Hi, the rehab clinics we supply keep asking for a powered walking exoskeleton, worn from trunk to feet, for gait training after a stroke or spinal injury. The patient keeps their balance on crutches or a walker, and a therapist walks behind, sets the steps and sometimes hauls on the machine, so allow for 500 N on one grip. It's indoor use only. I expect to sell about 100 a year.

It has to take patients up to 100 kg, 1.60 to 1.85 m tall and 370 to 440 mm across the hips, and be refitted between sessions. They must also sit down and stand up in it: hips bending 120 degrees and going 15 back, knees bending 115. Our physios want 73 N m at each hip, 90 at each knee and 50 at each ankle, with hips and knees reaching 170 degrees a second. Run it on 48 V, 400 W, for a full hour. If the power drops out, the knees must not give way. Keep it to 25 kg, and narrow enough for a 900 mm door with the patient in it. Between sessions it hangs empty from the clinic's ceiling tether.

Building one should cost us no more than about 25,000 euros, bought parts included. We're a small machine shop, so there's no money for moulds or dies at this volume, and our deburring tumbler won't take pieces of 300 mm or longer. Can you work out a design?

## Design

**What the brief asks of the structure**

The knee is the hardest joint: 90 N m, 170 degrees a second, and it must hold with the power off. The foot must carry patient and machine together, 125 kg × 9.81 = 1,226 N. Width matters at every joint, because crutches swing beside the legs.

**Design decisions**

1. **Drives lie along trunk and thighs.** The obvious alternative is a motor and reducer across each joint. Motor, knee brake and encoder alone are 94 mm long (59 + 24 + 11), and a reducer comes on top. Laid lengthwise, they drive a ball screw in a housing 42 mm thick. This also avoids four costly reducers.

2. **A 2 mm screw lead balances torque and speed.** The motor gives 1.4 N m peak, so the screw pushes with 1.4 × 2π / 0.002 × 0.9 = 3.96 kN. A link carries that to a 40 mm crank, less up to 3% that its bushes rub off.
   - Hip: the least lever is 27.8 mm, which gives 107 N m.
   - Knee: 24.1 mm or more from straight to 115 degrees gives 93 N m.
   - A 4 mm lead would halve the hip to 53 N m, under the 73 asked. A 1 mm lead would halve the speed to 95 degrees a second.
   - At 4,000 rpm the nut moves 133 mm/s. Over the longest lever, 40.3 mm, that is 190 degrees a second.

3. **The screw takes no side load.** The nut sits in a yoke whose link pin is 22 mm beside the screw. Four needle rollers on the yoke take the resulting couple, on pins 32 mm apart: 7 kN × 22 / 32 = 4.8 kN on one pair when the brake holds at its limit, screw friction included. They run on hard steel strip in milled pockets, so the 7075 housing needs no hardened surface. The link turns on PTFE-lined steel bushes like the ankle's. With a hip fully bent at peak push, or a knee brake at its limit, it carries about 7.5 kN; needle bearings of that size usually bear 5 kN or so at rest, and wider ones would halve the forks' cheeks. The bushes see 7,500 / (10 × 10) = 75 MPa against the 250 or so that they bear at rest. The link's eyes see 7,500 / (2 × 3.5 × 10) = 107 MPa and the yoke's cheeks 7,500 / (2 × 4 × 9.6) = 98 MPa, both far below yield, which is about 500 or more; fatigue at the bores has still to be worked out.

4. **Knees lock when power goes.** A spring-applied 2 N m brake on each knee motor holds at least 6.28 kN at the screw, even without friction. On the shortest lever, 18.1 mm, that is 114 N m. One pole of the stop button drops the contactor. The other cuts the rail that feeds motor gates and brakes, so the lock doesn't depend on software. With the main switch off, a recessed button beside each knee releases its brake, but only while a second button on the rear cover is held too; with the recess as its only guard, one chance push could drop a knee. The second button lies within thumb's reach of the left handle, so that the hand that presses it also steadies the patient. The hips have no brakes, which saves mass and money but leaves the trunk to crutches and therapist. A relay on each hip's driver board closes when power drops and shorts the motor, so that the trunk sinks slowly; test how slowly.

5. **Fit comes from clamped slides.** Thigh and shank each take about 0.245 of body height, or 392 to 453 mm for these patients. The telescopes give 370 to 490 mm and 355 to 485 mm. Slides in the pelvis beam carry the hips and leave 352 to 456 mm between the pads. The rods are 42CrMo4 tube: 107 N m on a plain 20 × 12 mm section is already about 160 MPa, and keyway and flat add to it.

6. **Ankles are sprung, not driven.** Two more drives would cost mass at the worst place, the end of the leg. Two 244 N/mm die springs, 24 mm either side of the pin, give 4.9 N m a degree, or about 49 N m at 10 degrees. Steel stop pins take the rest. The footplate is 8 mm 7075, pocketed from below.

7. **The trunk hangs on metal.** A folded 3 mm 5052 frame is bolted to a milled 6061 pelvis beam. Belt and shoulder straps are held by frame, beam and a steel hanging eye, so the cushions only pad. The eye also takes the tether. Two 240 Wh packs flank the frame.

**Making 100 a year without moulds**

- Housings, cranks, sleeves, yokes and ankles: milled aluminium, with flat parting faces and cutter-sized inside corners. 7075 for most of the joints and limbs, 6061 for the pelvis beam, ankle housings and motor cans.
- Yoke pins and joint shafts: 100Cr6, turned, hardened and ground.
- Links, rods and ankle levers: 42CrMo4, milled or turned.
- Covers, battery cases and shells: PA12 printed from powder. Moulding would need a tool for each.
- Torso frame, heel plates and eye: laser-cut and bent.
- Straps and pads: cut and sewn.
- Pelvis beam, footplates and torso frame are too long for the tumbler, so their open edges are broken 0.3 mm on the mill. The stays, also too long, have their ends deburred by hand.
- All four driven joints share yoke, pins, rollers, tracks, shafts and motors. This makes longer batches and fewer spares.

**Bought parts and wiring**

Motors, ball screws, brakes, encoders, bearings, cell packs, touchscreen, buckles and ratchets are bought. A 12 mm cable runs down each leg to the knee's driver box. It is clamped at pelvis and knee, and a free loop beside the knee gives slack for the length settings. Foot sensor leads are coiled inside the shank rod. Each battery feeds the power board through an ideal-diode MOSFET circuit, since one pack alone may have to give 14 A steadily: a plain diode would overheat on 14 × 0.6 = 8.4 W, while a MOSFET of 4 mΩ makes 0.8 W.

**Assembly and service**

1. Press bearings into the housing halves and fit the tracks.
2. Join screw, nut, yoke, link and crank; lay this train in one half, add the tongue of the hip block or thigh sleeve and close the other half.
3. Fit motor, brake, encoders and covers.
4. Build the torso with beam, boards, docks and rear cover, then fit harness and batteries.
5. Put the width slides into the beam and hang the hip units on them, then add thighs, knees, shanks and feet.
6. Route the cables with batteries and covers off, refit these, zero the joints and test the loss of power.

Motors come out without opening the joint. Each battery lifts off after one thumb screw. The handles come off with the rear cover.

**Check against the brief**

- Heights and hip widths: met, as in decision 5.
- Refitting between sessions: eight clamp screws set lengths and width; how long that takes is to be tried.
- Setting the steps: on the touchscreen, whose software isn't written yet.
- Joint ranges: met; hip 135 degrees forward and 20 back, knee 130.
- Hip 73 N m: met for short efforts, 107 N m at the worst angle. Continuous torque is only 38 N m there.
- Knee 90 N m: not yet shown, even for short efforts: 3.96 × 24.1 mm × 0.97 = 93 N m or more from straight to the 115 degrees asked, to be measured because friction is estimated; if it falls short, the motor needs more peak torque. With the crank pin 3 degrees less toward bending, it would be only 85 N m straight. There the joint can also rest on its metal stop. Seated, at 96 degrees, it gives 118 N m; fully folded, beyond the brief, 70 N m remain. These are peaks; continuous torque is 33 N m or more up to 115 degrees, and 25 N m fully folded. A gait's average load on hips and knees must be worked out against the continuous figures.
- Ankle 50 N m: met, by springs (49 N m at 10 degrees) and then stop pins.
- Speed: met at 48 V, 190 degrees a second at rated motor speed. Below about 43 V, late in a charge, it may drop under 170; measure it there.
- Hanging from the tether: met; two M6 screws hold the steel eye against 28.5 × 9.81 = 280 N, and the frame bears 6 × 3 × 190 = 3,400 N at each.
- One hour at 48 V and 400 W: met with new packs; 480 Wh / 400 W = 1.2 h. Replace them before they fade to 83%.
- Knees hold without power: met at the 90 N m asked; the brake itself holds 114 N m or more.
- 900 mm door: met. At the widest hip setting with the legs 4 degrees out it is about 720 mm wide, and about 840 mm with the toes turned fully out.
- 500 N on a grip: to be tested, after a strength sum for handle, cross bars and screws.
- 25 kg: missed. I estimate 28.5 kg; steel rods, 14 mm screws and stiff ankles account for much of it. Will 28.5 kg do? If not, rods, drives and ankles must all be redesigned, to lose 3.5 kg together.
- 100 kg patient: to be tested on a loaded rig, with 128.5 kg on one foot, since the machine is over its target mass. On the forefoot that puts about 380 MPa in the footplate, against the 160 or so that 7075 bears in the long run: work out its life first, and thicken it if need be.
- 25,000 euros: not costed; quotes for bought parts and milling are needed. Shared drive pieces, no reducers and no moulds serve it.

Weak spots for now:

- The quickest leg swings may ask about 135 N m of a hip, so the controller must be made to slow the gait there until 107 N m will do.
- With the hip fully bent its link leans 59 degrees, and the tracks need a strength test in that position.
- Finger protection at the hips is missed: the gap between thigh barrel and hip housing is open. A rigid hood like the knee's would foul the leg cable, so a padded guard of stretch fabric must cover gap and cable. Its cut and its fastening have to be worked out for the whole swing, from 20 degrees back to 135 forward, and tried with a test finger. The model that follows doesn't have it.
- The joint shafts' rust protection, and the grip and wear of the bushes in the links, are still to be tested.
- The forefoot sensor leads pass very close to an edge of the footplate, which must be rounded, or the leads rerouted.

No patient may wear it without the hip guards, nor before the tests named above are passed.

design.py (build123d, millimetres) builds the pieces and their assembly, and ends with product, the parts list, where each made piece names the folder of its shop programs. Its other words: bodies: what moves as one, the first standing still; joins: how the copies of a body hold; joints: a tree, each at 0 in the pose drawn; stops: copies that meet at the end of a range; loops: pins that close a linkage; couples: gears, screws, belts and cables; springs: their two ends; cables: drawn only; order: each copy with the way it comes from, and how far; show: about six seconds of the product at work; stands: false if it is held, hung or bolted down; mounted: what a wall, door or bench holds; bends: pressed aside as the other moves; yearly: how many are made in a year; spec: the ratings, loads, sizes and flows of such a product; drives: what moves each axis; tools: tool points with their payload; balances: it walks, flies, swims or balances. Part 1 of 5:

FILE: design.py
"""It walks toward -x; its left side is -y.

Link frames: x back, y to the right, z up along the link. Drive frames: origin on the joint, x toward the ball screw, z toward the motor.
Handed pieces are drawn for the left leg and mirrored for the right."""
import math
from contextlib import contextmanager

from build123d import *


# ---------------------------------------------------------------- skeleton and pose
THIGH, SHANK, LEG_Y, HIP_Z = 430, 455, 215, 931.4
LEAN = 6                                                # torso, forward
LEFT, RIGHT = -1, 1
POSE = {LEFT: (-2, 38, 17), RIGHT: (31, 5, 3)}          # hip flexion, knee flexion, ankle rest angle (toes up)
HIP_RANGE, KNEE_RANGE, ANKLE_SWING = (-20, 135), (0, 130), 10
WIDTH_RANGE, ABDUCTION_RANGE, ROTATION_RANGE = (-2, 50), (-2, 4), (-5, 30)
THIGH_RANGE, SHANK_RANGE, REST_RANGE = (-60, 60), (-100, 30), (2, 18)
WEARER = {"thigh": 10, "shank": 4.6, "foot": 1.5}       # kg of each leg of the rated wearer, 100 kg
HIP_TILT, KNEE_TILT = 18, 6.5                           # motor axes: back from the torso, forward from the thigh

# ---------------------------------------------------------------- drive, common to hips and knees
SCREW_X = 72                                            # joint axis to motor axis
SCREW_D, LEAD, NUT_D, NUT_L, NUT_THREAD = 14, 2, 26, 26, 18   # ball screw
# Its ratings in kN stand against 1.4 rated, 3.9 at the knee's 90 N m and 7 on the brake: 53 million turns, or a million strides, at the rated force.
SCREW_RATING = {"dynamic": 5.3, "static": 13}
YOKE_X, CRANK_R, AXLES, LUG, LUG_W = 50, 40, 32, (29, 41), 25   # slider-crank
FLANGE = {"hip": 156, "knee": 213}                      # motor face above the joint
LINK_L = {"hip": 82, "knee": 131.5}
PHASE = {"hip": 15, "knee": 44}                         # crank above the drive's x axis with the joint straight
FLOOR = {"hip": 8.5, "knee": 83.5}                      # wall under the ball screw
PLATE, FORK, LINK_T, EYE_R, PIN_D, HUB_R = 21, 10.4, 10, 9.5, 10, 18.5
THRUST_WASHER, END_PLAY = (26.2, 36, 1), 0.05           # between crank and housing
HALF, ROOM, ROOF = 21, PLATE / 2 + THRUST_WASHER[2] + END_PLAY, 9   # housing half: thickness, depth of its room, wall under the motor
KNEE_ROOM = ROOM + END_PLAY                             # half the sleeve's tongue, which leaves the knee 0.2 of end play
TONGUE_PLAY = 0.1                                       # under the knee housing's lid, until its three screws draw the cheek onto the sleeve's tongue
ROLLER = (7, 16, 7.8)                                   # RSTO 5 track roller
LINK_BUSH = (10, 12, 10)                                   # PTFE-lined bush: 75 MPa at the link's 7.5 kN
JOINT_BEARING, BEARING_Y = (20, 26, 10), 11             # HK 2010 needle bearing; static rating 8.2 kN against 4.5 kN in single stance
CUP_PRESS = 0.03         # seats of drawn cups in aluminium, R6
SHAFT_PRESS, SHAFT_SEAT, SHAFT_END = 20.04, 19.995, 20.5   # joint shaft in its crank, h5 under the needles, and its half length
SHAFT_COLLAR, PIN_COLLAR, COLLAR_T, SCREW_COLLAR = 22, 12, 1, 15   # shoulders of joint shaft, yoke pin and ball screw
SHAFT_BORE, MAGNET, MAGNET_SEAT = 12, (6, 3), (14, 6)   # the joint shaft is hollow; the encoder's magnet and the seat of its holder: diameter, length
THRUST_BEARING = (10, 30, 9)                            # 7200
TAIL_BEARING = (8, 16, 5)                               # 688
TAIL_D, HUB_BORE, SEAT_PRESS = 7.97, 8, 0.01            # motor shaft (f7), the hub that slides on it, and M7 seats of outer rings
TRACK_L, TRACK_W, TRACK_T, TRACK_TOP, TRACK_Y = 131, 7, 1, 20, 19
TRACK_PLAY, GREASE_PORT = 0.06, (8, 80)                 # the port lies under the side panel: diameter, distance from the motor face
PAD_T, TOP_PADS = 3, {"hip": 1, "knee": 2}              # rubber pads, met 1 to 2 degrees before the metal stops
HIP_STOP_Z = 145.2                                      # the yoke lands on the roof at 22 degrees of extension
KNEE_STOP = [(7.5, 26), (19, 35), (19, 41, 4.5), (7.5, 45, 3)]   # land that the shank's nose meets with the knee straight; it bars a finger from behind
GUARD_GAP, GUARD_T, GUARD_Y, GUARD_RIM_END, GUARD_HEEL = 1, 2.5, 18, -54, (-97, 16)   # knee guard: air over the shank's sector, wall, inner face, end of its rim, rear corner (angle, radius)
GUARD_SCREWS, GUARD_TAB, GUARD_WAY = [(24, -2.5), (56, 17)], 9, -59   # it goes on square to the housing's lower edge
KNEE_PAD, KNEE_PAD_T = [(21, 7, 3), (68, 27, 8), (98, 53, 10), (98, 163, 3), (36, 163, 3), (24, 104, 20), (14, 60, 20), (-5, 21, 3), (13, 19, 14)], 3
LINK_GUARD = (-31, 40, 50)                              # belly of the hip link (x, z, radius)
PEEL_SHIM, SHAFT_FLAT = 0.3, 3.4                        # shim that takes up the thrust bearings' play; flats for rotor hub and brake hub
# 0.5 N m rated and 1.4 N m peak through the screw (90%) and the link's bushes (97%), on the least lever: 27.8 mm over the hip's range, 24.1 mm from 0 to 115 degrees at the knee.
# The knee's peak is 118 N m seated, 93 straight and 70 folded; 4000 rpm give 190 degrees a second or more.
TORQUE, JOINT_SPEED = {"hip": (38, 107), "knee": (33, 93)}, 190
FORK_CUT = {"hip": [((53, 27), 80, 148)], "knee": [((58.3, 35.5), 100, 148), ((24.8, 55.8), 100, 156)]}   # the link's slot, in crank coordinates: centre and diameter of its end, and heading; the second cut clears the folded knee's link
PILOT_D, PILOT_L, MOTOR_D, SPIGOT_D, MOTOR_HOLES = 34, 3, 56, 53, 15
PILOT_RELIEF = 0.3                                      # under the pilot, so that the motor base seats on its flange alone
BASE_STEP, BASE_TOP, CAN_TOP, CAN_SCREW_Z, END_PCD = 9, 17, 59, 13, 42
STATOR, STATOR_Z = (31, 50, 22), 27                     # frameless 50 x 14 motor
ROTOR, ROTOR_Z, HUB_Z = (20, 30, 16), 30, 21
BRAKE_D, BRAKE_L, BRAKE_HOLES, ENCODER_L = 50, 24, (30, 150, 270), 11
COVER_R, COVER_BORE, SKIRT, SKIRT_Y = 34, 30.2, 48, 24
COVER_TOP = {"hip": 84, "knee": 117}
RIBS, RIB_PITCH = {"hip": 6, "knee": 8}, 9.5
COVER_SCREWS = [(22.5, -42), (22.5, -26)]               # from the motor face's centre
CAP_D, CAP_SEAT, CAP_TOP, CAP_DISH, ENCODER_Z, PANEL_T, CAP_LEAD_Z = 32, 1.5, 5, 0.4, 3.3, 1, 1.8
CAP_EYE = 10                                            # second step in the middle of the cap's dish
SKIRT_RIB, MOTOR_WINDOW = (13, 4), (15, 8)                # half width and height of the rib; the stator's plug passes the window
CAP_SLEEVE, FOOT_SLEEVE, LEAD_BUSH = (1.7, 2.5, 6), (5, 8, 21), (6, 9, 4)   # slit silicone linings, put round a lead once its plug has passed
NEAR_X, FAR_X, BOSS_R = 35, 101, 19                     # housing edges beside the ball screw, and its joint boss
HOUSING = {
    "hip": [(0, 0, BOSS_R), (33, -20, 8), (FAR_X - 6, -9, 6), (FAR_X, 156, 0), (NEAR_X, 156, 0), (NEAR_X - 40, 86, -40)],
    "knee": [(0, 0, BOSS_R), (64, 28, 10), (FAR_X - 12, 58, 12), (FAR_X, 213, 0), (NEAR_X, 213, 0), (NEAR_X - 5, 167, -5),
             (25, 158, 4), (11, 103, -10), (21, 79, 10), (-9, 66, -20)]}
CAVITY = {
    "hip": [(39.5, HIP_STOP_Z, 4.5), (39.5, 80, 30), (32, 55, 30), (6, 26, 2), (-20, 40), (-40, 17), (-40, -45), (42, -45), (54, -10, 4.5), (62, -10, 4.5),
            (62, FLOOR["hip"], 1), (88, FLOOR["hip"], 4.5), (88, 19.8), (115, 19.8), (115, 110.2), (88, 110.2), (88, 147, 4.5), (60, 147, 4.5), (57, HIP_STOP_Z)],
    "knee": [(39.5, 204, 4.5), (39.5, 168), (0, 168), (-40, 20), (-40, -40), (64, -40), (62, FLOOR["knee"], 1), (97, FLOOR["knee"], 4.5), (97, 133, 4.5), (88, 133, 3),
             (88, 147, 3), (97, 147, 4.5), (97, 184, 4.5), (88, 184, 3), (88, 204, 4.5)]}
CHEEK_POCKETS = {"hip": [[(27, -12, 5), (32, -12, 5), (32, 10, 5), (27, 10, 5)]],
                 "knee": [[(27, 16, 5), (54, 32, 5), (54, 42, 5), (29, 42, 5)], [(72, 64, 5), (81, 64, 5), (81, 72, 5), (72, 72, 5)]]}   # lightening
TONGUE = {"hip": [(88.5, 20, 2), (112, 20), (112, 110), (88.5, 110, 2)],
          "knee": [(0, 62), (27, 62, 3), (37, 120, 20), (37, 160.8, 2), (0, 160.8)]}
TONGUE_SCREWS = {"hip": [(94, 30), (94, 65), (94, 100)], "knee": [(19, 72), (29, 116), (29, 152)]}
CLOSING_SCREWS = {"hip": [(79, -8)], "knee": [(94, 140), (80, 52)]}
DOWELS = {"hip": [(94, -4), (94.5, 134)], "knee": [(92, 70), (94.5, 191)]}
PANEL = {"hip": [(15, 11, 4), (46, -7, 10), (52, -22, 3), (99, -12, 5), (99, 107, 1), (38, 107, 1), (38, 62, 30)],
         "knee": [(48, 40, 5), (84, 38, 5), (99, 54, 8), (99, 164, 1), (38, 164, 1), (38, 60, 10)]}
PANEL_SCREWS = {"hip": [(30, 22), (94.5, 83), (94.5, 10), (66, -14)], "knee": [(94, 60), (94.5, 108), (94.5, 156), (68, 45)]}
CLIP_SCREW, CLIP_TURN = (68, 155), 35                   # cable guide on the knee housing
LEG_CABLE_D, SADDLE_BORE, SADDLE_L, SADDLE_T, SADDLE_HOLES = 12, 11, 20, 4, 11
KNEE_SADDLE, KNEE_SADDLE_TURN = (22.5, 53), 15          # cable clamp under the driver box
LEG_PLUG, LEG_PLUG_AT = (12, 12, 12), (22, 28, 73)      # either half of the leg cable's connector, and where the cable enters it
BOX = (-12, 30, 68, 195)                                # knee driver box: x0, x1, z0, z1 in the drive frame
BOX_TOP, BOX_SCREWS, BOX_BUTTON, BOX_INLET = 47, [(22, 186), (9, 93)], (0.5, 80), (19, 27)
BUTTON_WELL = (14, 7)                                   # only a fingertip reaches the brake release, 2 mm under the box's face
DRIVER, DRIVER_AT, DRIVER_Y = (36, 80), (9, 139), 39    # board size, its centre, and its back in the box
DRIVER_HOLES = [(x, y) for x in (-14, 14) for y in (-36, 36)]
TAIL_HOLE, TAIL_PITCH = 1.75, 5.4                       # for the soldered supply tails
DRIVER_PLUGS = {"supply": (0, -35.5), "bus": (0, -28.5), "motor": (0, 25), "encoder": (-9.5, -14.5), "angle": (3.6, -14.5), "brake": (13, -14.5),
                "sole": (-11.5, -21.5), "release": (13, -21.5)}

# ---------------------------------------------------------------- thigh and shank
ROD_D, ROD_BORE, SHANK_ROD_D, SHANK_ROD_BORE, ROD_PLAY = 20, 12, 16, 10, 0.04
SWIVEL_D, SWIVEL_TOP, SWIVEL_END, NECK_W, NECK_BLEND = 38, -50, -118, 31, 8
SWIVEL_PIN_Z, GUIDE_Z, SWIVEL_LOCK, SWIVEL_LUG = -66, -70, (-16.5, -10, -105), -27
THIGH_ROD_TOP, THIGH_ROD_END = -57, -342
SLEEVE_T, SLEEVE_TOP, SLEEVE_END, THIGH_CLAMP, THIGH_KEY_Z = 32, 190, 52, (30, 175), 156
SLEEVE_PANEL, SLEEVE_PANEL_DEPTH = (-13, 11, 66, 138, 5), 2.5
KEY_D, KEY_DEPTH = 5, 1.5
TICK_PITCH, TICK_CUTTER, TICK_DEPTH = 10, 2, 0.2        # short round-bottomed marks on the side, where the drive's moment gives no stress
THIGH_TICKS, SHANK_TICKS = range(-300, -159, TICK_PITCH), range(-370, -209, TICK_PITCH)
BRACKET_Z, BRACKET_T, BRACKET_W, BRACKET_HOLES, BRACKET_SEAT = -137, 28, 45, 16, -9
ROD_FLAT = (ROD_D - ROD_PLAY) / 2 - KEY_DEPTH           # keys the thigh arm
THIGH_CUFF, THIGH_CUFF_TILT, THIGH_CUFF_R = (-15, 146), 13, 127   # the arc on which the arm holds the strap
# The lined seat stands parallel to the rod. In it, thighs of 550 to 690 have their middle within 15 of the line from hip to knee.
THIGH_SEAT, THIGH_SEAT_R = (-15, 150, BRACKET_Z), 110
THIGH_LOOP, THIGH_LOOP_R, THIGH_LOOP_ARC, STRAP_CORNER_R = (-35.1, -35.1), 83, (45, 198), 18
STRAP_W, STRAP_T, TAPE_W, TAPE_T, SHELL_T, PAD_TURN = 56, 4, 38, 1.5, 4, -90
STRAP_PITCH, STRAP_FLAT, STRAP_TAIL, STRAP_TAB, SHIN_STRAP_TURN = STRAP_T + TAPE_T, 5, 15, 27, 200
SHIN_LAP = 105                                          # degrees that an empty strap laps; the straps are 840, 615 and 565 long, for thighs to 690 and calves to 500
SHELL_ARC, SHELL_H, THIGH_ARM_T, SHELL_SCREWS, KEEPER_ARC = (-106, -40), 48, 12, (-100, -64, -47), 16
LINER_Z, TONGUE_TOP = (-42, 24), 96
SECTOR_R, SHANK_MOUTH, SHANK_BORE_L = 56, -240, 192
HORN_THROAT, HORN_TIP = (-19, 37, -5.5), (-20.6, 47.3, 4.5)   # the sector's horn stays under the guard's rim with the knee folded
SHANK_CLAMP, SHANK_ROD_TOP, SHANK_LEAD_Z = (16, -227), -160, -48
SHIN_CUFF, SHIN_SWING, SHIN_R, SHIN_GAP, SHIN_PAD_T = (-2, 92, -118), 10, (70, 64), 12, 8
SHIN_PIVOT_X, SHIN_PIN, SHIN_LUG, SHIN_EAR = -70, (5, 60), (48, 11), (5.7, 10)   # pin: diameter, length; the shell's lug and the arm's ears: width, height
SHIN_SHELL = (-44, 44, -64, 74, 17)                     # its inner face from the front: y0, y1, z0, z1, corner radius
SHIN_STOP_X = SHIN_PIVOT_X - SHIN_LUG[1] / 2
ARM_H, ARM_IN, ARM_OUT, ARM_ROOT_HOLES = 24, 73, 85, (-36, -14)

# ---------------------------------------------------------------- ankle and foot (origin on the ankle axis)
ANKLE_Y, ANKLE_ROOM, ANKLE_BASE, ANKLE_FLOOR = 15.8, 10.8, -80, -66.5
ANKLE = [(-42, ANKLE_BASE, 3), (56, ANKLE_BASE, 3), (64, -40, 10), (52, 18, 8), (-34, 18, 14), (-42, -8, 20)]
ANKLE_CAVITY = [(-39, ANKLE_FLOOR, 3.2), (-9, ANKLE_FLOOR, 3.2), (-9, -60, 2), (9, -60, 2), (9, ANKLE_FLOOR, 3.2), (45, ANKLE_FLOOR, 3.2), (45, -60),
                (55, -60, 4), (59, -40, 6), (50, 3, 4), (35, 3, 3), (35, 30), (-50, 30), (-50, -10), (-39, -10)]
LID_SCREWS = [(x, -73) for x in range(-34, 33, 22)] + [(43, 10)]
# Two opposed die springs, ISO 10243 25 x 44 extra heavy, 244 N/mm: 4.9 N m a degree. The lighter load classes of that size give three softer settings.
SPRING_X, SPRING_D, SPRING_ROD, SPRING_FREE, SPRING_L = 24, 25, 12.5, 44, 39.5
LEVER_T, LEVER_H, BALL_D, DIMPLE_D, SEAT_T = 8, 10, 8, 7.4, 3
BALL_RISE = BALL_D / math.sqrt(2) - DIMPLE_D / 2        # of a ball's centre over its 90 degree dimple
SPRING_TOP, SPRING_ROOM = -LEVER_H - 2 * BALL_RISE - SEAT_T, SPRING_D / 2 + 0.3
REST_SCREW_Z, SOCKET_TOP, SOCKET_FLOOR, COTTER_D, COTTER_Z = 27, 76, 44, 3, 52
STOP_PIN_X, STOP_PIN_D, FRICTION_SHIM = 24, 8, (6.4, 16, 0.2)
FORK_PLAY = 0.1                                         # over lever and shims, with the rest screw slack
# PTFE-lined flanged bushes: the springs' preload and 1180 N on one foot press them at 33 MPa, against 60 that they bear while rocking.
ANKLE_PIN, ANKLE_BUSH, BUSH_FLANGE, BUSH_Y = (12, 40), (14, 9), (20, 1), PLATE / 2 + 0.1   # each: diameter, length
ANKLE_BOSS = (22, 21.5)                                 # diameter, and its face from the middle
STOP_PIN_Z = STOP_PIN_X * math.tan(math.radians(ANKLE_SWING)) + STOP_PIN_D / 2 / math.cos(math.radians(ANKLE_SWING))
FOOT_Y, FOOT_W, TOE, HEEL = 72, 112, -226, 74
TOE_BEND_X, TOE_BEND_R, TOE_LIFT = -118, 100, 8
FOOT_TOP = ANKLE_BASE                                   # the footplate is bolted metal to metal
LAYERS = {"tread": (2, 0), "plate": (0, -8), "mat": (-8, -9.5), "sole": (-9.5, -12.5)}   # faces above the footplate's top
FOOT_SKIN = 2                                           # the plate is pocketed from below, and stays solid from the sensors to the ankle
FOOT_POCKETS = [[(-130, 90, 6), (-84, 90, 12), (-76, 82, 12), (20, 82, 12), (28, 90, 12), (68, 90, 6), (50, 111, 12), (-80, 123, 60), (-130, 123, 6)],
                [(-130, 21, 6), (-104, 21, 6), (-104, 54, 6), (-130, 54, 6)]]
TOE_POCKETS = [[(-123, 90, 6), (-123, 123, 6), (-207, 123, 39), (-207, 74, 6), (-160, 74, 6), (-160, 90, 8)],
               [(-123, 21, 6), (-123, 54, 6), (-160, 54, 8), (-160, 70, 6), (-207, 70, 6), (-205, 40, 28), (-155, 21, 95)]]
TOE_BEND = Pos(TOE_BEND_X, 0, FOOT_TOP + TOE_BEND_R) * Rot(0, TOE_LIFT, 0) * Pos(-TOE_BEND_X, 0, -FOOT_TOP - TOE_BEND_R)
FOOT_SCREWS = [(x, y) for x in (0, 50) for y in (-6, 11)]
FOOT_SENSORS, TOE_SENSOR, SENSOR_D, SENSOR_T, FOOT_LEAD, FOOT_LEAD_X = (-96, 40), -142, 30, 2, (37.5, 3), 0
HEEL_T, HEEL_W, HEEL_SCREWS, TAB_RIVETS, TAB_RIVET_Z = 3, 92, (-45, 10), (-58, -26), FOOT_TOP + 16
BUCKLE_Z, BUCKLE_PEG, RATCHET_BASE, RATCHET_LIFT, TOOTH_PITCH, LADDER_TAIL = 78, -9, 3, 5, 4, 34
HEEL_TAB, HEEL_STOP_W = (-68, -16, 24), 44               # binding tabs: x0, x1, height
HEEL_BASE = [(-68, -39), (-16, -39), (30, -36, 20), (56, -22), (HEEL - 8, -22), (HEEL - 8, 22), (56, 22), (30, 36, 20), (-16, 39), (-68, 39)]
HEEL_STOP = [(HEEL_STOP_W / 2, 8, 0), (HEEL_STOP_W / 2, 30, 20), (15, 56, 10)]
BINDING_AT, BINDING_LEAN, BINDING_W, BINDING_H, BINDING_T, BINDING_R = (-42, FOOT_TOP), 26, 78, 120, 4, 38

# ---------------------------------------------------------------- torso (origin between the hip axes)
WEB_X, FRAME_T, FRAME_Y, FLANGE_X, FRAME_Z, FLANGE_TOP = 122, 3, 92, 168, (-50, 526), 490
BACK, FLANGE_FOOT = WEB_X + FRAME_T, 112
BEAM_X, BEAM_Y, BEAM_Z = 172, 150, (34, 110)
SLIDE_X, SLIDE_T, SLIDE_L, SLIDE_Z, WIDTH_SCREWS = 162, 12, 186, (44, 100), (95, 135)
BEAM_SCREWS = [(y, z) for y in (-38, 38) for z in (46, 98)]
BEAM_FLOOR, BEAM_SADDLE = SLIDE_X - 11, (114, 58)       # floor of the beam's side pockets, and the leg cable's clamp on it
ANGLE_X, ANGLE_FOOT_HOLES, ANGLE_WALL_HOLES = 157, (19, 31), (20, 32)   # angles between the frame's flanges and the beam
BLOCK_T, BLOCK_X, PIVOT_Z, ABDUCTION_STOP_Z, POCKET_Y, BLOCK_SEAM_Z = 40, 194, 36, 82, -14, 52
LIMIT_PIN, JACK_Z, JACK_WALL, JACK_STEP = (6, 62), 102, 10, 95   # pin that ends the abduction's range; jack screw, its wall, and where that begins
SLIDE_NOSE = POCKET_Y + (JACK_Z + 2 - PIVOT_Z) * math.tan(math.radians(ABDUCTION_RANGE[1]))
JACK_SEAT = SLIDE_NOSE + JACK_WALL - BLOCK_T / 2 - POCKET_Y   # meets the jack screw's wall at full abduction
SEAT_WASHER, BALL_WASHER, WASHER_PAIR, WASHER_BALL_R = (9.6, 17, 3.5), (8.4, 17, 3.2), 5.3, 12   # DIN 6319 D and C for M8
BATTERY_X, BATTERY_Y, BATTERY_Z, WALL = (110, 166), (102, 175), (208, 488), 2.5
DOCK_X, DOCK_SCREWS, DOCK_LEAD, PLUG_Y, LATCH_Y = sum(BATTERY_X) / 2, (250, 440), (146, 180), 116, 137   # rail, plug and latch lie on the pack's middle, so that it fits either side
DOCK_LEAD_D, RAIL_TOP, RAIL_LEAD = 20, BATTERY_Z[1] - 20, 15
LID_BOSSES = [(x, z) for x in (115, 161) for z in (216, 480)]
HANDLE_D, HANDLE_Y, HANDLE_Z, HANDLE_R = 14, 68, (325, 460), 28
BAR_X, BAR_T, BAR_H, BAR_L = 161, 12, 15, 2 * (FRAME_Y - FRAME_T)   # cross bars
HANDLE_X = BAR_X + BAR_T / 2
HANDLE = [(HANDLE_X, 0, HANDLE_Z[1]), (212, 0, HANDLE_Z[1]), (280, 0, HANDLE_Z[0]), (HANDLE_X, 0, HANDLE_Z[0])]
COVER_X, REAR_SCREWS = 190, [(160, z) for z in (158, 400)]
STOP_BUTTON, MAIN_SWITCH, LEAD_GLAND = (0, 432), (36, 432), (42, 300)
RELEASE_BUTTON = (-36, 432)                             # in series with those at the knees; 45 mm from the left handle's grip
PELVIS_SCREWS = [(y, z) for y in (-76, 76) for z in (-36, 24)]
TOP_SCREWS, EYE_SCREWS, EYE_T = [(-62, 504), (62, 504)], [(-25, 509), (25, 509)], 5
EYE_HOLE, EAR_Y, EAR_Z, EAR_L, EAR_BAR, EAR_BEND = (12, 25, 544), 40, (534, 559), 38, 7.5, 10
CONTACTOR, CONTACTOR_AT, CONTACTOR_HOLES = (38, 40), (-10, 290), (-25, 25)
POWER_BOARD, POWER_Z, MAIN_BOARD, MAIN_Z, STANDOFF = (140, 90), 215, (100, 80), 370, 10
POWER_HOLES = [(x, y) for x in (-65, 65) for y in (-40, 40)] + [(0, -40), (18, 40)]
MAIN_HOLES = [(x, y) for x in (-45, 45) for y in (-35, 35)]
POWER_PLUGS = {"pack": (61, -12), "hip": (22, -37), "knee": (46, -37), "main": (0, 38), "stop": (34, 38), "switch": (48, 38), "contactor": (-9, 6), "coil": (-4, 19), "release": (-48, 38)}
MAIN_PLUGS = {"power": (0, -33), "controller": (-36, -24)}
HIP_DRIVER_Z = {LEFT: 12, RIGHT: -26}
CONTROLLER, CONTROLLER_AT, CONTROLLER_TILT = (20, 190, 78), (228, 0, 554), 20
SCREEN, SCREEN_Y, KEYS_Y = (112, 64), -26, 62
COIL_LEAD_D, GLAND_THREAD, GLAND_NECK, GLAND_L, GLAND_X = 4, 8, 7, 34, 11.5   # the controller's lead, and its glands with their ribbed tails
KEY_DISH = (52, 0.6)
CONTROLLER_SCREWS = [(y, z) for y in (-88, 88) for z in (-27, 27)]
KEYS = [(11, 0, 6), (10, -14, 6), (10, 14, 6), (10, 0, 20), (10, 0, -8), (8, 15, 23)]
MAGNETS, CRADLE_PEGS = (-20, 20), [(y, -22) for y in (-22, 22)]
CLOTH, PAD_R, PAD_X, LUMBAR_X, LUMBAR_TOP = 1, 6, 100, 104, 88
BACK_PAD = [(58, 92, 12), (58, 298, 12), (84, 316, 12), (84, 408, 12), (66, 428, 10), (66, 441, 8), (84, 449, 9), (82, 486, 20), (56, 524, 14)]
SEAM_D, SEAM_DEPTH = 8, 2
BACK_SEAMS = [((y, 86), (y, 492)) for y in (-44, 44)] + [((-88, 492), (88, 492))]
LUMBAR_SEAMS = [((y, -60), (y, LUMBAR_TOP + 6)) for y in (-84, 84)] + [((-152, 30), (152, 30))]
LUMBAR_PAD = [(90, -54, 60), (146, -40, 18), (146, LUMBAR_TOP, 10)]
HIP_PAD, HIP_PAD_T = [(2, 0, 30), (45, -15, 28), (88, -27, 14), (88, 27, 14), (45, 15, 28)], 11
BELT_CORNER, BELT_R, BELT_Z, WING_TOP, BELT_T = (64, 70), 52, (104, 236), 292, 4
BELT_FRONT, BELT_Y = BELT_CORNER[0] - BELT_R, BELT_CORNER[1] + BELT_R
WING_ROOT, WING_SPLAY, WING_SCOOP = (59, 83), 50, 60
BELT_BAR, BELT_BAR_Y, BELT_SCREWS = (5, 15, 180), 69.5, (118, 198, 278)
WAIST_STRAPS, WEBBING_T, WEBBING_W, FOLD_R, CHEST_Z, CHEST_W, TAIL_L = (124, 168), 2, 25, 1.5, 304, 20, 80
PULL_RINGS = [(45, 213), (-10, 208)]
FOLD_GAP = 0.4                                          # between the layers of a waist strap
BUCKLE_Y = BELT_Y + 2 * TAPE_T + FOLD_R + FOLD_GAP
SHOULDER_R, SHOULDER_T, SHOULDER_TURN, SHOULDER_Z, SHOULDER_OUT = 316, 5, 30, 285, 31
SHOULDER = [(-200, 100, 10), (-135, 108, 200), (30, 124, 120), (92, 150, 30), (116, 192, 12), (84, 216, 12), (30, 180, 70), (-135, 168, 90), (-194, 146, 10)]
CROWN, HANGER_AT, WEBBING_AT = SHOULDER_R + SHOULDER_T, (30, 124), (-15, 174)   # ladder locks: degrees above the crown, and across
WEBBING_BOLT = (233, BEAM_Z[1] - SHOULDER_Z)            # on the pelvis beam
STAY_D, STAY_R, STAY_POCKET, STAY_SLEEVE_Z, STAY_Y = 10, 15, 11, (113, 288), 117
STAY_X = WEB_X + (STAY_POCKET / 2 + CLOTH - (STAY_Y - WING_ROOT[1]) * math.sin(math.radians(WING_SPLAY))) / math.cos(math.radians(WING_SPLAY))
STAY = [(WEB_X, -76, 436), (95, -76, 436), (STAY_X, -STAY_Y, 330), (STAY_X, -STAY_Y, 95), (95, -76, 95), (WEB_X, -76, 95)]

PITCH = {3: 0.5, 4: 0.7, 5: 0.8, 6: 1, 8: 1.25, 18: 1}
EDGE_BREAK = 0.3                                        # on the open edges of footplates, pelvis beam and torso frame
CUT = Mode.SUBTRACT


# ================================================================ sketches and features
def sin(a):
    return math.sin(math.radians(a))


def cos(a):
    return math.cos(math.radians(a))


def polar(r, a):
    return r * cos(a), r * sin(a)


def turn(p, a):
    """A point (x, y, ...) turned about the origin."""
    return (p[0] * cos(a) - p[1] * sin(a), p[0] * sin(a) + p[1] * cos(a), *p[2:])


def on_hip(*p):
    """From the hip drive's frame to the torso's."""
    return turn(p, -HIP_TILT)


def on_knee(*p):
    """From the knee drive's frame to the thigh's."""
    return turn((-p[0], *p[1:]), KNEE_TILT)


def path(points, radii, closed=False):
    """Straights through the points, with a radius at each corner."""
    points, corners = [Vector(p) for p in points], []
    for k, (p, r) in enumerate(zip(points, radii)):
        if not r:
            corners.append((p, None, p))
            continue
        a, b = (points[k - 1] - p).normalized(), (points[(k + 1) % len(points)] - p).normalized()
        half = math.acos(a.dot(b)) / 2
        corners.append((p + a * (r / math.tan(half)), p + (a + b).normalized() * (r / math.sin(half) - r), p + b * (r / math.tan(half))))
    return joined(corners, closed)


def joined(corners, closed):
    edges = []
    for k, (start, middle, end) in enumerate(corners):
        if middle is not None:
            edges.append(Edge.make_three_point_arc(start, middle, end))
        elif (end - start).length > 1e-6:
            edges.append(Edge.make_line(start, end))
        following = corners[(k + 1) % len(corners)][0]
        if (closed or k + 1 < len(corners)) and (following - end).length > 1e-6:
            edges.append(Edge.make_line(end, following))
    return Wire(edges)


def outline(corners):
    """A sketch from corners (x, y) or (x, y, radius)."""
    return Face(path([c[:2] for c in corners], [c[2] if len(c) > 2 else 0 for c in corners], True))


def hull(circles):
    """A sketch from tangents round circles (x, y, r), anticlockwise; a negative radius is a hollow."""
    normals = []
    for (x, y, r), (u, v, s) in zip(circles, circles[1:] + circles[:1]):
        normals.append(math.degrees(math.atan2(v - y, u - x) - math.acos((r - s) / math.hypot(u - x, v - y))))
    corners = []
    for k, (x, y, r) in enumerate(circles):
        a, b = normals[k - 1], normals[k]
        middle = a + (b - a) % 360 / 2 if r > 0 else a - (a - b) % 360 / 2
        start, crown, end = (Vector(x, y) + Vector(polar(r, t)) for t in (a, middle, b))
        corners.append((start, crown if r else None, end))
    return Face(joined(corners, True))


def oblong(x0, x1, y0, y1, r=0):
    return outline([(x0, y0, r), (x1, y0, r), (x1, y1, r), (x0, y1, r)])


def centred(w, h, r=0, x=0, y=0):
    return oblong(x - w / 2, x + w / 2, y - h / 2, y + h / 2, r)


def disc(d, x=0, y=0):
    return Face(Wire.make_circle(d / 2, Plane((x, y, 0))))


def slot(a, b, width):
    return hull([(*a, width / 2), (*b, width / 2)])


def both_sides(half):
    """Corners of a symmetric outline from those of its right half, bottom to top."""
    return half + [(-c[0], *c[1:]) for c in reversed(half)]


def inset(sketch, by):
    return Face(sketch.outer_wire().offset_2d(-by))


def along_x(sketch, x0, x1, mode=Mode.ADD):
    """Extrudes a sketch drawn in (y, z)."""
    extrude(Plane.YZ.offset(x0) * sketch, x1 - x0, dir=(1, 0, 0), mode=mode)


def along_y(sketch, y0, y1, mode=Mode.ADD):
    """Extrudes a sketch drawn in (x, z)."""
    extrude(Plane.XZ.offset(-y0) * sketch, y1 - y0, dir=(0, 1, 0), mode=mode)


def along_z(sketch, z0, z1, mode=Mode.ADD):
    """Extrudes a sketch drawn in (x, y)."""
    extrude(Plane.XY.offset(z0) * sketch, z1 - z0, dir=(0, 0, 1), mode=mode)


def turned(profile, mode=Mode.ADD):
    """Revolves corners (r, z) about z."""
    revolve(Plane.XZ * outline(profile), Axis.Z, mode=mode)


def hole(at, way, d, depth, kind="drill", lead=0.0, thread=0.0):
    """A hole from its mouth: "drill", "flat" (counterbore), "ream", "bore" (bearing seat) or "tap" (threaded so deep); lead is its chamfer."""
    r = d / 2
    core = {"tap": r - PITCH.get(d, 0) / 2, "ream": r - 0.1}.get(kind, r)
    full, end = (thread if kind == "tap" else depth), depth + (kind == "ream")
    tip = 0 if kind in ("flat", "bore") else core * math.tan(math.radians(20))
    profile = [(0, 0), (r + lead, 0), (r, lead), (r, full), (core, full), (core, end), (0, end + tip)]
    mouth = Plane(at, z_dir=way)
    revolve(mouth.location * (Plane.XZ * outline(list(dict.fromkeys(profile)))), Axis(at, way), mode=CUT)


def tapped(at, way, d, thread):
    hole(at, way, d, thread + 2.5 * PITCH[d], "tap", thread=thread)


def tight(d):
    """The reamed hole into which a ground pin is pressed."""
    return round(d - (0.035 if d >= 10 else 0.025), 3)


def saw_cut(start, end, saw, width):
    """What a slitting saw or side cutter of that diameter takes out of the middle plane."""
    along_y(slot(start, end, saw), -width / 2, width / 2, CUT)


def groove(start, end, way, d):
    """What a ball cutter that points along `way` takes out, with its centre running from start to end."""
    run = Vector(end) - Vector(start)
    extrude(Plane(start, x_dir=way, z_dir=run) * disc(d), run.length, dir=run, mode=CUT)


def bevel(part, way, size):
    """Chamfers the outline of the outermost face."""
    chamfer(part.faces().sort_by(Axis((0, 0, 0), way))[-1].outer_wire().edges(), size)


def band(corners, t):
    """The section of a strap: its outer face runs anticlockwise through the corners, and its thickness lies to the left."""
    points, inner = [Vector(c[:2]) for c in corners], []
    for k, c in enumerate(corners):
        ways = [(b - a).normalized() for a, b in zip(points[max(k - 1, 0):k + 1], points[max(k, 1):k + 2])]
        a, b = (Vector(-w.Y, w.X) for w in (ways[0], ways[-1]))
        p = points[k] + (a + b) * (t / (1 + a.dot(b)))
        inner.append((p.X, p.Y, c[2] - t if len(c) > 2 else 0))
    return outline(list(corners) + inner[::-1])


def course(corners):
    """A strap's way through corners as start, heading and runs. A run is a length, or (degrees to the left, radius)."""
    legs = [Vector(b[:2]) - Vector(a[:2]) for a, b in zip(corners, corners[1:])]
    headings, runs = [math.degrees(math.atan2(leg.Y, leg.X)) for leg in legs], [legs[0].length]
    for k, (_, _, r) in enumerate(corners[1:-1]):
        angle = (headings[k + 1] - headings[k] + 180) % 360 - 180
        setback = r * math.tan(math.radians(abs(angle) / 2))
        runs[-1] -= setback
        runs += [(angle, r), legs[k + 1].length - setback]
    return corners[0][:2], headings[0], runs


def course_round(circles, start, end):
    """A strap's way along the tangents round circles (x, y, r), from one heading to another; it turns right where the radius is negative."""
    headings, straights = [start], []
    for (x, y, r), (u, v, s) in zip(circles, circles[1:]):
        apart = math.hypot(u - x, v - y)
        headings.append(math.degrees(math.atan2(v - y, u - x) - math.asin((s - r) / apart)))
        straights.append(math.sqrt(apart ** 2 - (s - r) ** 2))
    runs, (x, y, r) = [2], circles[0]
    for (_, _, s), a, b, straight in zip(circles, headings, headings[1:] + [end], straights + [2]):
        runs += [((b - a) % math.copysign(360, s), abs(s)), straight]
    return tuple(Vector(x, y) - Vector(polar(r, start + 90)) - Vector(polar(2, start)))[:2], start, runs


def trace(start, heading, runs, off):
    """The straights and arcs of the line that lies `off` to the left of a course."""
    here, pieces = Vector(start), []
    for run in runs:
        left = Vector(polar(1, heading + 90))
        if isinstance(run, tuple):
            angle, r = run[0], math.copysign(run[1], run[0])
            centre = here + left * r
            pieces.append([centre - Vector(polar(r - off, heading + 90 + angle * k / 2)) for k in range(3)])
            heading += angle
            here = centre - Vector(polar(r, heading + 90))
        else:
            ahead = here + Vector(polar(run, heading))
            pieces.append([here + left * off, None, ahead + left * off])
            here = ahead
    return pieces


def ribbon(way, t):
    """The section of a strap that follows a course, with its thickness to the left."""
    return Face(joined(trace(*way, 0) + [piece[::-1] for piece in reversed(trace(*way, t))], True))


def round_end(way, t, width, r, first=False):
    """Rounds the corners of a ribbon's last straight, or of its first."""
    root, _, tip = trace(*way, t / 2)[0][::-1] if first else trace(*way, t / 2)[-1]
    end = Plane(tip, x_dir=tip - root, z_dir=(tip - root).cross(Z))
    extrude(end * (oblong(-r, 1, -width, width) - oblong(-3 * r, 0, -width / 2, width / 2, r)), t / 2 + 0.2, both=True, mode=CUT)


def draped(sketch, r, t):
    """Cloth on a cylinder about z, with the outline (y, z) that it shows from +x."""
    arc = Edge.make_three_point_arc((*polar(r, -80), -400), (r, 0, -400), (*polar(r, 80), -400))
    skin = (Face.extrude(arc, (0, 0, 800)) & Solid.extrude(Plane.YZ * sketch, (r + 1, 0, 0))).faces()[0]
    add(Solid.thicken(skin, t if skin.normal_at().X > 0 else -t))


def mirrored(piece):
    with BuildPart() as part:
        mirror(piece, Plane.XZ)
    return part.part


X, Y, Z = Vector(1, 0, 0), Vector(0, 1, 0), Vector(0, 0, 1)


# ================================================================ drive
def shank_outline():
    """Circles round the shank, from its hub over the horn and the nose that carries the crank pin."""
    z = SHANK_CLAMP[1]
    return [(0, 0, HUB_R), HORN_THROAT, HORN_TIP, (0, 0, SECTOR_R), (-21, -61, -8), (-23, -86, -10), (-39, -111, 7), (-41, -131, 7), (-25, -162, -12),
            (-21, -203, -8), (-14, z + 10, 3), (-14, SHANK_MOUTH + 3, 3), (21, SHANK_MOUTH + 3, 3), (21, z + 10, 3), (21, -203, -8), (53, -70, -40)]


def room_depth(joint, side):
    """From the parting face to a shell's cheek."""
    return KNEE_ROOM + TONGUE_PLAY * (side < 0) if joint == "knee" else ROOM


def housing_half(joint, side):
    """One shell of a drive housing. The half at +y has the threads, that at -y takes the screw heads."""
    top, face, inward, room = FLANGE[joint], side * HALF, Y * -side, room_depth(joint, side)
    with BuildPart() as part:
        along_y(hull(HOUSING[joint]), 0, face)
        bevel(part, Y * side, 1.5)
        along_y(outline(CAVITY[joint]), 0, side * room, CUT)
        track = slot((YOKE_X, top - TRACK_TOP - TRACK_L), (YOKE_X, top - TRACK_TOP), ROLLER[1] + 2 * TRACK_T + TRACK_PLAY)
        along_y(track, 0, side * TRACK_Y, CUT)
        along_y(oblong(63, 84, FLOOR[joint], top - ROOF, 4.5), 0, side * (NUT_D / 2 + 0.5), CUT)   # way of the ball nut
        ends = [FLOOR[joint] + 4] + [CLIP_SCREW[1] - 5, CLIP_SCREW[1] + 5] * (joint == "knee") + [top - 16]
        for z0, z1 in zip(ends[::2], ends[1::2]):
            along_y(oblong(63, 86, z0, z1, 6), 0, side * TRACK_Y, CUT)   # lightening
        for pocket in CHEEK_POCKETS[joint]:
            along_y(hull(pocket), 0, side * (HALF - 3), CUT)
        if joint == "knee":
            along_y(outline(KNEE_STOP) - hull([on_knee(*c) for c in reversed(shank_outline())]), 0, side * room)
            for x, z in GUARD_SCREWS:
                along_y(guard_tab(x, z, 0.2), side * GUARD_Y, face, CUT)
                tapped((x, side * GUARD_Y, z), inward, 3, GUARD_Y - ROOM + 1.1)
            for s in (-1, 1):
                x, z = polar(s * SADDLE_HOLES, KNEE_SADDLE_TURN)
                tapped((KNEE_SADDLE[0] + x, face, KNEE_SADDLE[1] + z), inward, 3, 7)
        along_y(centred(16, 30, 0, SCREW_X, top), 0, side * 8, CUT)
        along_z(disc(PILOT_D, SCREW_X), top - PILOT_L, top, CUT)
        along_z(disc(23, SCREW_X), top - PILOT_L - 0.5, top, CUT)   # frees the thrust bearing's inner ring
        hole((0, side * room, 0), -inward, JOINT_BEARING[1] - CUP_PRESS, HALF - room + 0.5, "bore", 0.5)
        hole((0, face, 0), inward, CAP_D, CAP_SEAT, "bore")
        hole((SCREW_X, face, top - GREASE_PORT[1]), inward, GREASE_PORT[0], HALF - TRACK_Y + 1)
        for x, z in DOWELS[joint]:
            hole((x, 0, z), -inward, tight(4) if side > 0 else 4.02, 7, "ream", 0.3)
        for x, z in TONGUE_SCREWS[joint] + CLOSING_SCREWS[joint]:
            wall = HALF - room if (x, z) in TONGUE_SCREWS[joint] else HALF
            if side > 0:
                tapped((x, face - wall, z), Y, 5, wall + 2)
            else:
                hole((x, face + wall, z), -Y, 5.3, wall + 1)
                hole((x, face, z), inward, 9, 5.5, "flat")
        for x, z in PANEL_SCREWS[joint] + [(SCREW_X + x, top + z) for x, z in COVER_SCREWS] + [CLIP_SCREW] * (joint == "knee"):
            tapped((x, face, z), inward, 3, 6.2)
        for x in (-MOTOR_HOLES, MOTOR_HOLES):
            tapped((SCREW_X + x, side * MOTOR_HOLES, top), -Z, 4, 9)
    return part.part


def make_hip_housing():
    return housing_half("hip", 1)


def make_hip_housing_lid():
    return housing_half("hip", -1)


def make_knee_housing():
    return housing_half("knee", 1)


def make_knee_housing_lid():
    return housing_half("knee", -1)


def guard_tab(x, z, play=0):
    u, w = polar(8, GUARD_WAY)
    return slot((x, z), (x + u, z + w), GUARD_TAB + 2 * play)


def make_knee_guard():
    """Hoods the housing's mouth, the link and the shank's nose. The shank's sector turns 1 mm under its rim and cheeks, so that no gap opens as the knee bends."""
    r, y, (angle, corner) = SECTOR_R + GUARD_GAP + GUARD_T, GUARD_Y + GUARD_T, GUARD_HEEL
    side = hull([(0, 0, BOSS_R - 6), (*polar(r - corner, angle), corner + 0.1), (0, 0, r), (*polar(r + 20.5, 0), -20), (66, 20, 0), (40, 30, 0)])
    room = disc(2 * (r - GUARD_T))
    with BuildPart() as part:
        along_y(side, -y, y)
        bevel(part, Y, 1.2)
        bevel(part, -Y, 1.2)
        along_y(inset(side, GUARD_T + 0.5) & room, -GUARD_Y, GUARD_Y, CUT)
        along_y(room + outline([(0, 0), (-r, 0), (-r, -2 * r), polar(2 * r, GUARD_RIM_END)]), -ROOM, ROOM, CUT)
        along_y(inset(hull(HOUSING["knee"]), -0.2), -y, y, CUT)
        for x, z in GUARD_SCREWS:
            for s in (-1, 1):
                along_y(guard_tab(x, z), s * GUARD_Y, s * y)
            along_y(disc(3.4, x, z), -y, y, CUT)
    return part.part


def make_knee_pad():
    """Cloth-faced closed-cell foam on the housing's inner face."""
    with BuildPart() as part:
        along_z(outline(KNEE_PAD), 0, KNEE_PAD_T)
    return part.part


def make_cable_clamp():
    """A saddle over the leg cable, which runs along y. Screwed down, it squeezes the sheath against the face that it stands on."""
    r, top = SADDLE_BORE / 2, SADDLE_BORE + 2.5
    with BuildPart() as part:
        along_z(outline(both_sides([(r + 3, -SADDLE_L / 2), (SADDLE_HOLES + 5.5, 0, 4.5), (r + 3, SADDLE_L / 2)])), 0, SADDLE_T)
        along_y(outline(both_sides([(r + 2, 0), (r + 2, top, 5)])), -SADDLE_L / 2, SADDLE_L / 2)
        along_y(slot((0, -r), (0, r), SADDLE_BORE), -SADDLE_L / 2, SADDLE_L / 2, CUT)
        for s in (-1, 1):
            along_z(disc(3.4, s * SADDLE_HOLES), 0, SADDLE_T, CUT)
    return part.part


def side_panel(joint):
    with BuildPart() as part:
        along_z(outline(PANEL[joint]), 0, PANEL_T)
        for x, y in PANEL_SCREWS[joint] + [CLIP_SCREW] * (joint == "knee"):
            along_z(disc(3.4, x, y), 0, PANEL_T, CUT)
    return part.part


def make_hip_panel():
    return side_panel("hip")


def make_knee_panel():
    return side_panel("knee")


def track_course():
    r = (ROLLER[1] + TRACK_PLAY) / 2 + TRACK_T
    return (-r, 0), -90, [TRACK_L, (180, r), TRACK_L]


def make_track():
    """A hairpin of hard strip. It springs against both walls of its pocket, which alone sets the rollers' play.."""
    with BuildPart() as part:
        along_z(ribbon(track_course(), TRACK_T), 0, TRACK_W)
    return part.part


def make_stop_pad():
    with BuildPart() as part:
        along_z(oblong(-11, 11.5, 0.5 - ROOM, ROOM, 1), 0, PAD_T)
        along_z(slot((0, 0), (0, -20), SCREW_D + 1), 0, PAD_T, CUT)
    return part.part


def make_yoke():
    """Origin on the link pin. The ball nut screws into the lug from below."""
    arm = SCREW_X - YOKE_X
    with BuildPart() as part:
        along_y(hull([(0, 0, 9), (11, LUG[0] - 4.5, -4.5), (arm + 12, LUG[0] + 1, 1), (arm + 12, LUG[1] - 1, 1), (0, AXLES, 9)]), -PLATE / 2, PLATE / 2)
        along_y(oblong(arm - 7.5, arm + 9, *LUG), -LUG_W / 2, LUG_W / 2)
        along_x(oblong(-FORK / 2, FORK / 2, -10, 11), -10, 10, CUT)
        for z in (0, AXLES):
            hole((0, -PLATE / 2, z), Y, PIN_COLLAR + 0.5, COLLAR_T, "flat")
            hole((0, COLLAR_T - PLATE / 2, z), Y, tight(PIN_D), PLATE, "ream", 0.3)
        tapped((arm, 0, LUG[1]), -Z, NUT_THREAD, LUG[1] - LUG[0] + 2.5)
    return part.part


def make_yoke_pin():
    """Pressed into the yoke up to its collar; the link runs on its middle (h5) and a roller on each end."""
    r, end, middle, tip, seat = PIN_D / 2, ROLLER[0] / 2, PLATE / 2 + 0.2, TRACK_Y - 0.4, PLATE / 2 - COLLAR_T
    stub = [(end, middle), (end, tip - 0.4), (end - 0.4, tip), (0, tip)]
    with BuildPart() as part:
        turned([(x, -z) for x, z in reversed(stub)] + [(r - 0.3, -middle), (r, 0.5 - middle), (r, seat), (PIN_COLLAR / 2, seat), (PIN_COLLAR / 2, middle - 0.2),
                                                       (PIN_COLLAR / 2 - 0.2, middle)] + stub)
    return part.part


def link(joint):
    """The hip's link has a belly that follows the crank's horn out of the housing, and keeps the slot behind it too narrow for a finger."""
    length, waist, blend = LINK_L[joint], 4.5, 10
    back = [LINK_GUARD] if joint == "hip" else [(waist + blend, 14, -blend), (waist + blend, length - 14, -blend)]
    with BuildPart() as part:
        along_y(hull([(0, 0, EYE_R), *back, (0, length, EYE_R), (-waist - blend, length - 14, -blend), (-waist - blend, 14, -blend)]), -LINK_T / 2, LINK_T / 2)
        for z in (0, length):
            hole((0, -LINK_T / 2, z), Y, LINK_BUSH[1], LINK_T + 1, "ream", 0.4)
    return part.part


def make_hip_link():
    return link("hip")


def make_knee_link():
    return link("knee")

def crank_features(joint, to_link):
    """The shaft bore with a seat for its collar on either side, the link's slot and its pin hole."""
    for start, saw, heading in FORK_CUT[joint]:
        end = tuple(Vector(start) + Vector(polar(110, heading)))[:2]
        saw_cut(*(to_link(*turn(p, PHASE[joint])) for p in (end, start)), saw, FORK)
    pin = to_link(*polar(CRANK_R, PHASE[joint]))
    hole((0, COLLAR_T - PLATE / 2, 0), Y, JOINT_BEARING[0], PLATE, "ream", 0.3)
    for s in (-1, 1):
        hole((0, s * PLATE / 2, 0), Y * -s, SHAFT_COLLAR + 0.5, COLLAR_T, "flat")
    hole((pin[0], -PLATE / 2, pin[1]), Y, tight(PIN_D), PLATE + 1, "ream", 0.4)


def make_left_hip_crank():
    """Crank and swivel barrel in one, with blends at the neck. The thigh rod turns in the barrel as far as the window lets its pin, and the slit lug clamps it from the outer side."""
    pin, r, neck, blend = on_hip(*polar(CRANK_R, PHASE["hip"])), SWIVEL_D / 2, NECK_W / 2 + 10, SWIVEL_TOP + NECK_BLEND
    half = (ROTATION_RANGE[1] - ROTATION_RANGE[0]) / 2
    window = 17.5 * sin(half) + 3 * cos(half)
    x, seat, z = SWIVEL_LOCK
    with BuildPart() as part:
        along_y(hull([(0, 0, HUB_R), (-neck, blend, -10), (-r, SWIVEL_TOP, 0), (-r - 8, z + 20, -8), (SWIVEL_LUG - 1, z + 8, 0), (SWIVEL_LUG - 1, SWIVEL_END, 0),
                      (r + 1, SWIVEL_END, 0), (r + 1, SWIVEL_TOP - 3, 0), (neck, blend, -10), (neck, -25, -10), (*pin, 10)]), -r - 1, r + 1)
        for s in (-1, 1):
            along_x(centred(40, 100, NECK_BLEND, s * (PLATE / 2 + 20), SWIVEL_TOP + 50), -60, 60, CUT)
        along_z(centred(70, 70) - hull([(0, 0, r), (SWIVEL_LUG + 6, 6, 6), (SWIVEL_LUG + 6, -6, 6)]), SWIVEL_END, blend, CUT)
        bevel(part, -Z, 3)
        crank_features("hip", on_hip)
        hole((0, 0, SWIVEL_END), Z, ROD_D, THIGH_ROD_TOP - SWIVEL_END + 0.5, "ream", 0.8)
        along_x(centred(2 * window + 0.1, 6.2, 3, 0, SWIVEL_PIN_Z), 4, r + 1, CUT)
        tapped((-r, 0, GUIDE_Z), X, 6, 12)
        hole((x, -r, z), Y, 14, r + seat, "flat")
        hole((x, -r, z), Y, 8.6, r)
        tapped((x, 0, z), Y, 8, r + 1)
        saw_cut((-62, z), (-36, z), 63, 1.5)
    return part.part


def make_right_hip_crank():
    return mirrored(make_left_hip_crank())


def make_joint_shaft():
    """Hardened and ground as the needles' race, and pressed through the crank up to its collar. Its outer end takes the magnet holder."""
    r, end, seat, bore, mouth, floor = SHAFT_SEAT / 2, SHAFT_END, PLATE / 2 - COLLAR_T, SHAFT_BORE / 2, MAGNET_SEAT[0] / 2, SHAFT_END - MAGNET_SEAT[1]
    with BuildPart() as part:
        turned([(bore + 0.3, floor), (bore, floor - 0.3), (bore, -end), (r - 0.3, -end), (r, 0.8 - end), (r, -seat - 1), (SHAFT_PRESS / 2, -seat), (SHAFT_PRESS / 2, seat), (SHAFT_COLLAR / 2, seat),
                (SHAFT_COLLAR / 2, PLATE / 2), (SHAFT_COLLAR / 2 - 0.2, PLATE / 2 + 0.2), (r, PLATE / 2 + 0.2), (r, end - 0.8), (r - 0.3, end),
                (mouth + 0.3, end), (mouth, end - 0.3), (mouth, floor)])
    return part.part


def make_magnet_holder():
    """Aluminium, so that the shaft's steel stays 4 mm from the magnet's poles. Origin on the shaft's end.."""
    r, length, pocket = MAGNET_SEAT[0] / 2 - 0.03, MAGNET_SEAT[1], MAGNET[0] / 2 + 0.05
    with BuildPart() as part:
        turned([(0, -length), (r - 0.4, -length), (r, 0.4 - length), (r, -0.2), (r - 0.2, 0), (pocket, 0), (pocket, -MAGNET[1]), (0, -MAGNET[1])])
    return part.part


def make_joint_cap():
    """Pressed into the housing's face; the outer one carries the joint encoder, whose lead is laid in through the notch."""
    r, bore = CAP_D / 2 + 0.03, JOINT_BEARING[1] / 2 + 0.3
    with BuildPart() as part:
        turned([(0, ENCODER_Z), (10.1, ENCODER_Z), (10.1, 0.3), (bore, 0.3), (bore, -CAP_SEAT), (r - 0.2, -CAP_SEAT), (r, 0.3 - CAP_SEAT), (r, CAP_TOP - 1), (r - 1, CAP_TOP),
                (11, CAP_TOP), (11 - CAP_DISH, CAP_TOP - CAP_DISH), (0, CAP_TOP - CAP_DISH)])
        along_z(disc(CAP_EYE), CAP_TOP - 2 * CAP_DISH, CAP_TOP, CUT)
        hole((0, r, CAP_LEAD_Z), -Y, CAP_SLEEVE[1], 7)
        along_z(oblong(-1, 1, 9, r + 1), -CAP_SEAT, CAP_LEAD_Z, CUT)
    return part.part


def make_motor_base():
    """Holds the ball screw's bearing pair down on the housing."""
    seat, pilot, r, spigot = (THRUST_BEARING[1] - SEAT_PRESS) / 2, PILOT_D / 2 - 0.03, MOTOR_D / 2, SPIGOT_D / 2 - 0.02
    shoulder, tip = 2 * THRUST_BEARING[2] + PEEL_SHIM - PILOT_L, PILOT_RELIEF - PILOT_L
    with BuildPart() as part:
        turned([(seat + 0.4, tip), (pilot - 0.4, tip), (pilot, tip + 0.4), (pilot, 0), (r, 0), (r, BASE_STEP), (spigot, BASE_STEP),
                (spigot, BASE_TOP - 0.5), (spigot - 0.5, BASE_TOP), (12.5, BASE_TOP), (12.5, shoulder), (seat, shoulder), (seat, tip + 0.4)])
        for x in (-MOTOR_HOLES, MOTOR_HOLES):
            for y in (-MOTOR_HOLES, MOTOR_HOLES):
                hole((x, y, BASE_TOP), -Z, 4.3, BASE_TOP + 1)
                hole((x, y, BASE_TOP), -Z, 7.5, 4.5, "flat")
        for s in (-1, 1):
            tapped((0, s * SPIGOT_D / 2, CAN_SCREW_Z), Y * -s, 3, 6)
    return part.part


def make_motor_can():
    r, mouth, bore, seat = MOTOR_D / 2, SPIGOT_D / 2, STATOR[1] / 2 + 0.02, (TAIL_BEARING[1] - SEAT_PRESS) / 2
    stop, web = STATOR_Z + STATOR[2], CAN_TOP - 7
    with BuildPart() as part:
        turned([(mouth + 0.4, BASE_STEP), (r, BASE_STEP), (r, CAN_TOP - 2), (r - 2, CAN_TOP), (6.5, CAN_TOP), (6.5, web + TAIL_BEARING[2]),
                (seat, web + TAIL_BEARING[2]), (seat, web + 0.4), (seat + 0.4, web), (bore - 1.5, web), (bore - 1.5, stop), (bore, stop),
                (bore, BASE_TOP + 1), (bore + 0.5, BASE_TOP + 0.5), (mouth, BASE_TOP + 0.5), (mouth, BASE_STEP + 0.4)])
        for a in (*BRAKE_HOLES, 90):
            tapped((*polar(END_PCD / 2, a), CAN_TOP), -Z, 3, 8.5)
        for s in (-1, 1):
            hole((0, s * r, CAN_SCREW_Z), Y * -s, 3.2, 3)
        along_x(centred(*MOTOR_WINDOW, 3, 0, STATOR_Z - 5), -r - 1, 6 - r, CUT)
        hole((r, 0, HUB_Z + 4.5), -X, 3, 4)    # for the key of the hub's set screw
    return part.part


def make_rotor_hub():
    r, top = ROTOR[0] / 2 - 0.02, ROTOR_Z + ROTOR[2] + 1
    with BuildPart() as part:
        turned([(HUB_BORE / 2, HUB_Z), (11.5, HUB_Z), (12, HUB_Z + 0.5), (12, ROTOR_Z), (r, ROTOR_Z), (r, top - 0.5), (r - 0.5, top), (HUB_BORE / 2, top)])
        tapped((12, 0, HUB_Z + 4.5), -X, 4, 10)
    return part.part


def motor_cover(joint):
    """One half of a ribbed bullet on a boxy skirt. Origin on the motor face."""
    top, near, far = COVER_TOP[joint], NEAR_X - SCREW_X - 0.3, FAR_X - SCREW_X + 0.3
    with BuildPart() as grooves:
        for k in range(RIBS[joint]):
            z = top - 34 - k * RIB_PITCH
            turned([(COVER_R + 1, z - 3.4), (COVER_R + 1, z + 3.4), (COVER_R - 2.2, z + 1.2), (COVER_R - 2.2, z - 1.2)])
        along_z((centred(100, 22) & disc(2 * COVER_R - 0.6)).faces()[0], 0, top, CUT)   # spine along the seam
    with BuildPart() as part:
        turned([(0, -40), (22, -40), (COVER_R, -2, 60), (COVER_R, top - 24, 60), (COVER_R - 3, top, 17), (0, top)])
        add(grooves.part, mode=CUT)
        along_y(outline([(near - 2.4, -SKIRT), (far + 6, -SKIRT), (far + 6, 2, 4), (26, 12), (-28, 22), (near - 2.4, 4, 6)]), -SKIRT_Y, SKIRT_Y)
        front, way = (near - 2.4, -1) if joint == "hip" else (far + 6, 1)
        w, h = SKIRT_RIB
        along_y(outline([(front - way, -SKIRT), (front + way * h, -SKIRT), (front + way * h, -12, 4), (front - way, -2)]), -w, w)
        along_z(oblong(near, far, -HALF - 0.3, HALF + 0.3), -SKIRT, 0.3, CUT)
        turned([(0, -SKIRT), (21, -SKIRT), (21, -34), (COVER_BORE, -4), (COVER_BORE, top - 24), (COVER_BORE - 2.5, top - 2.5, 14), (0, top - 2.5)], CUT)
        along_z(disc(18, -23), 17, top - 19, CUT)   # way for the leads
        along_x(centred(12, 20, 4, 0, 26), -45, -25, CUT)
        for k in range(1, RIBS[joint] - 2):
            along_y(centred(22, 2, 0, 0, top - 34 - k * RIB_PITCH), -40, 40, CUT)   # vents
        for x, z in COVER_SCREWS:
            along_y(disc(3.4, x, z), -40, 40, CUT)
        split(bisect_by=Plane.XZ.offset(-0.1), keep=Keep.BOTTOM)
    return part.part


def make_hip_motor_cover():
    return motor_cover("hip")


def make_hip_motor_lid():
    return mirrored(motor_cover("hip"))


def make_knee_motor_cover():
    return motor_cover("knee")


def make_knee_motor_lid():
    return mirrored(motor_cover("knee"))
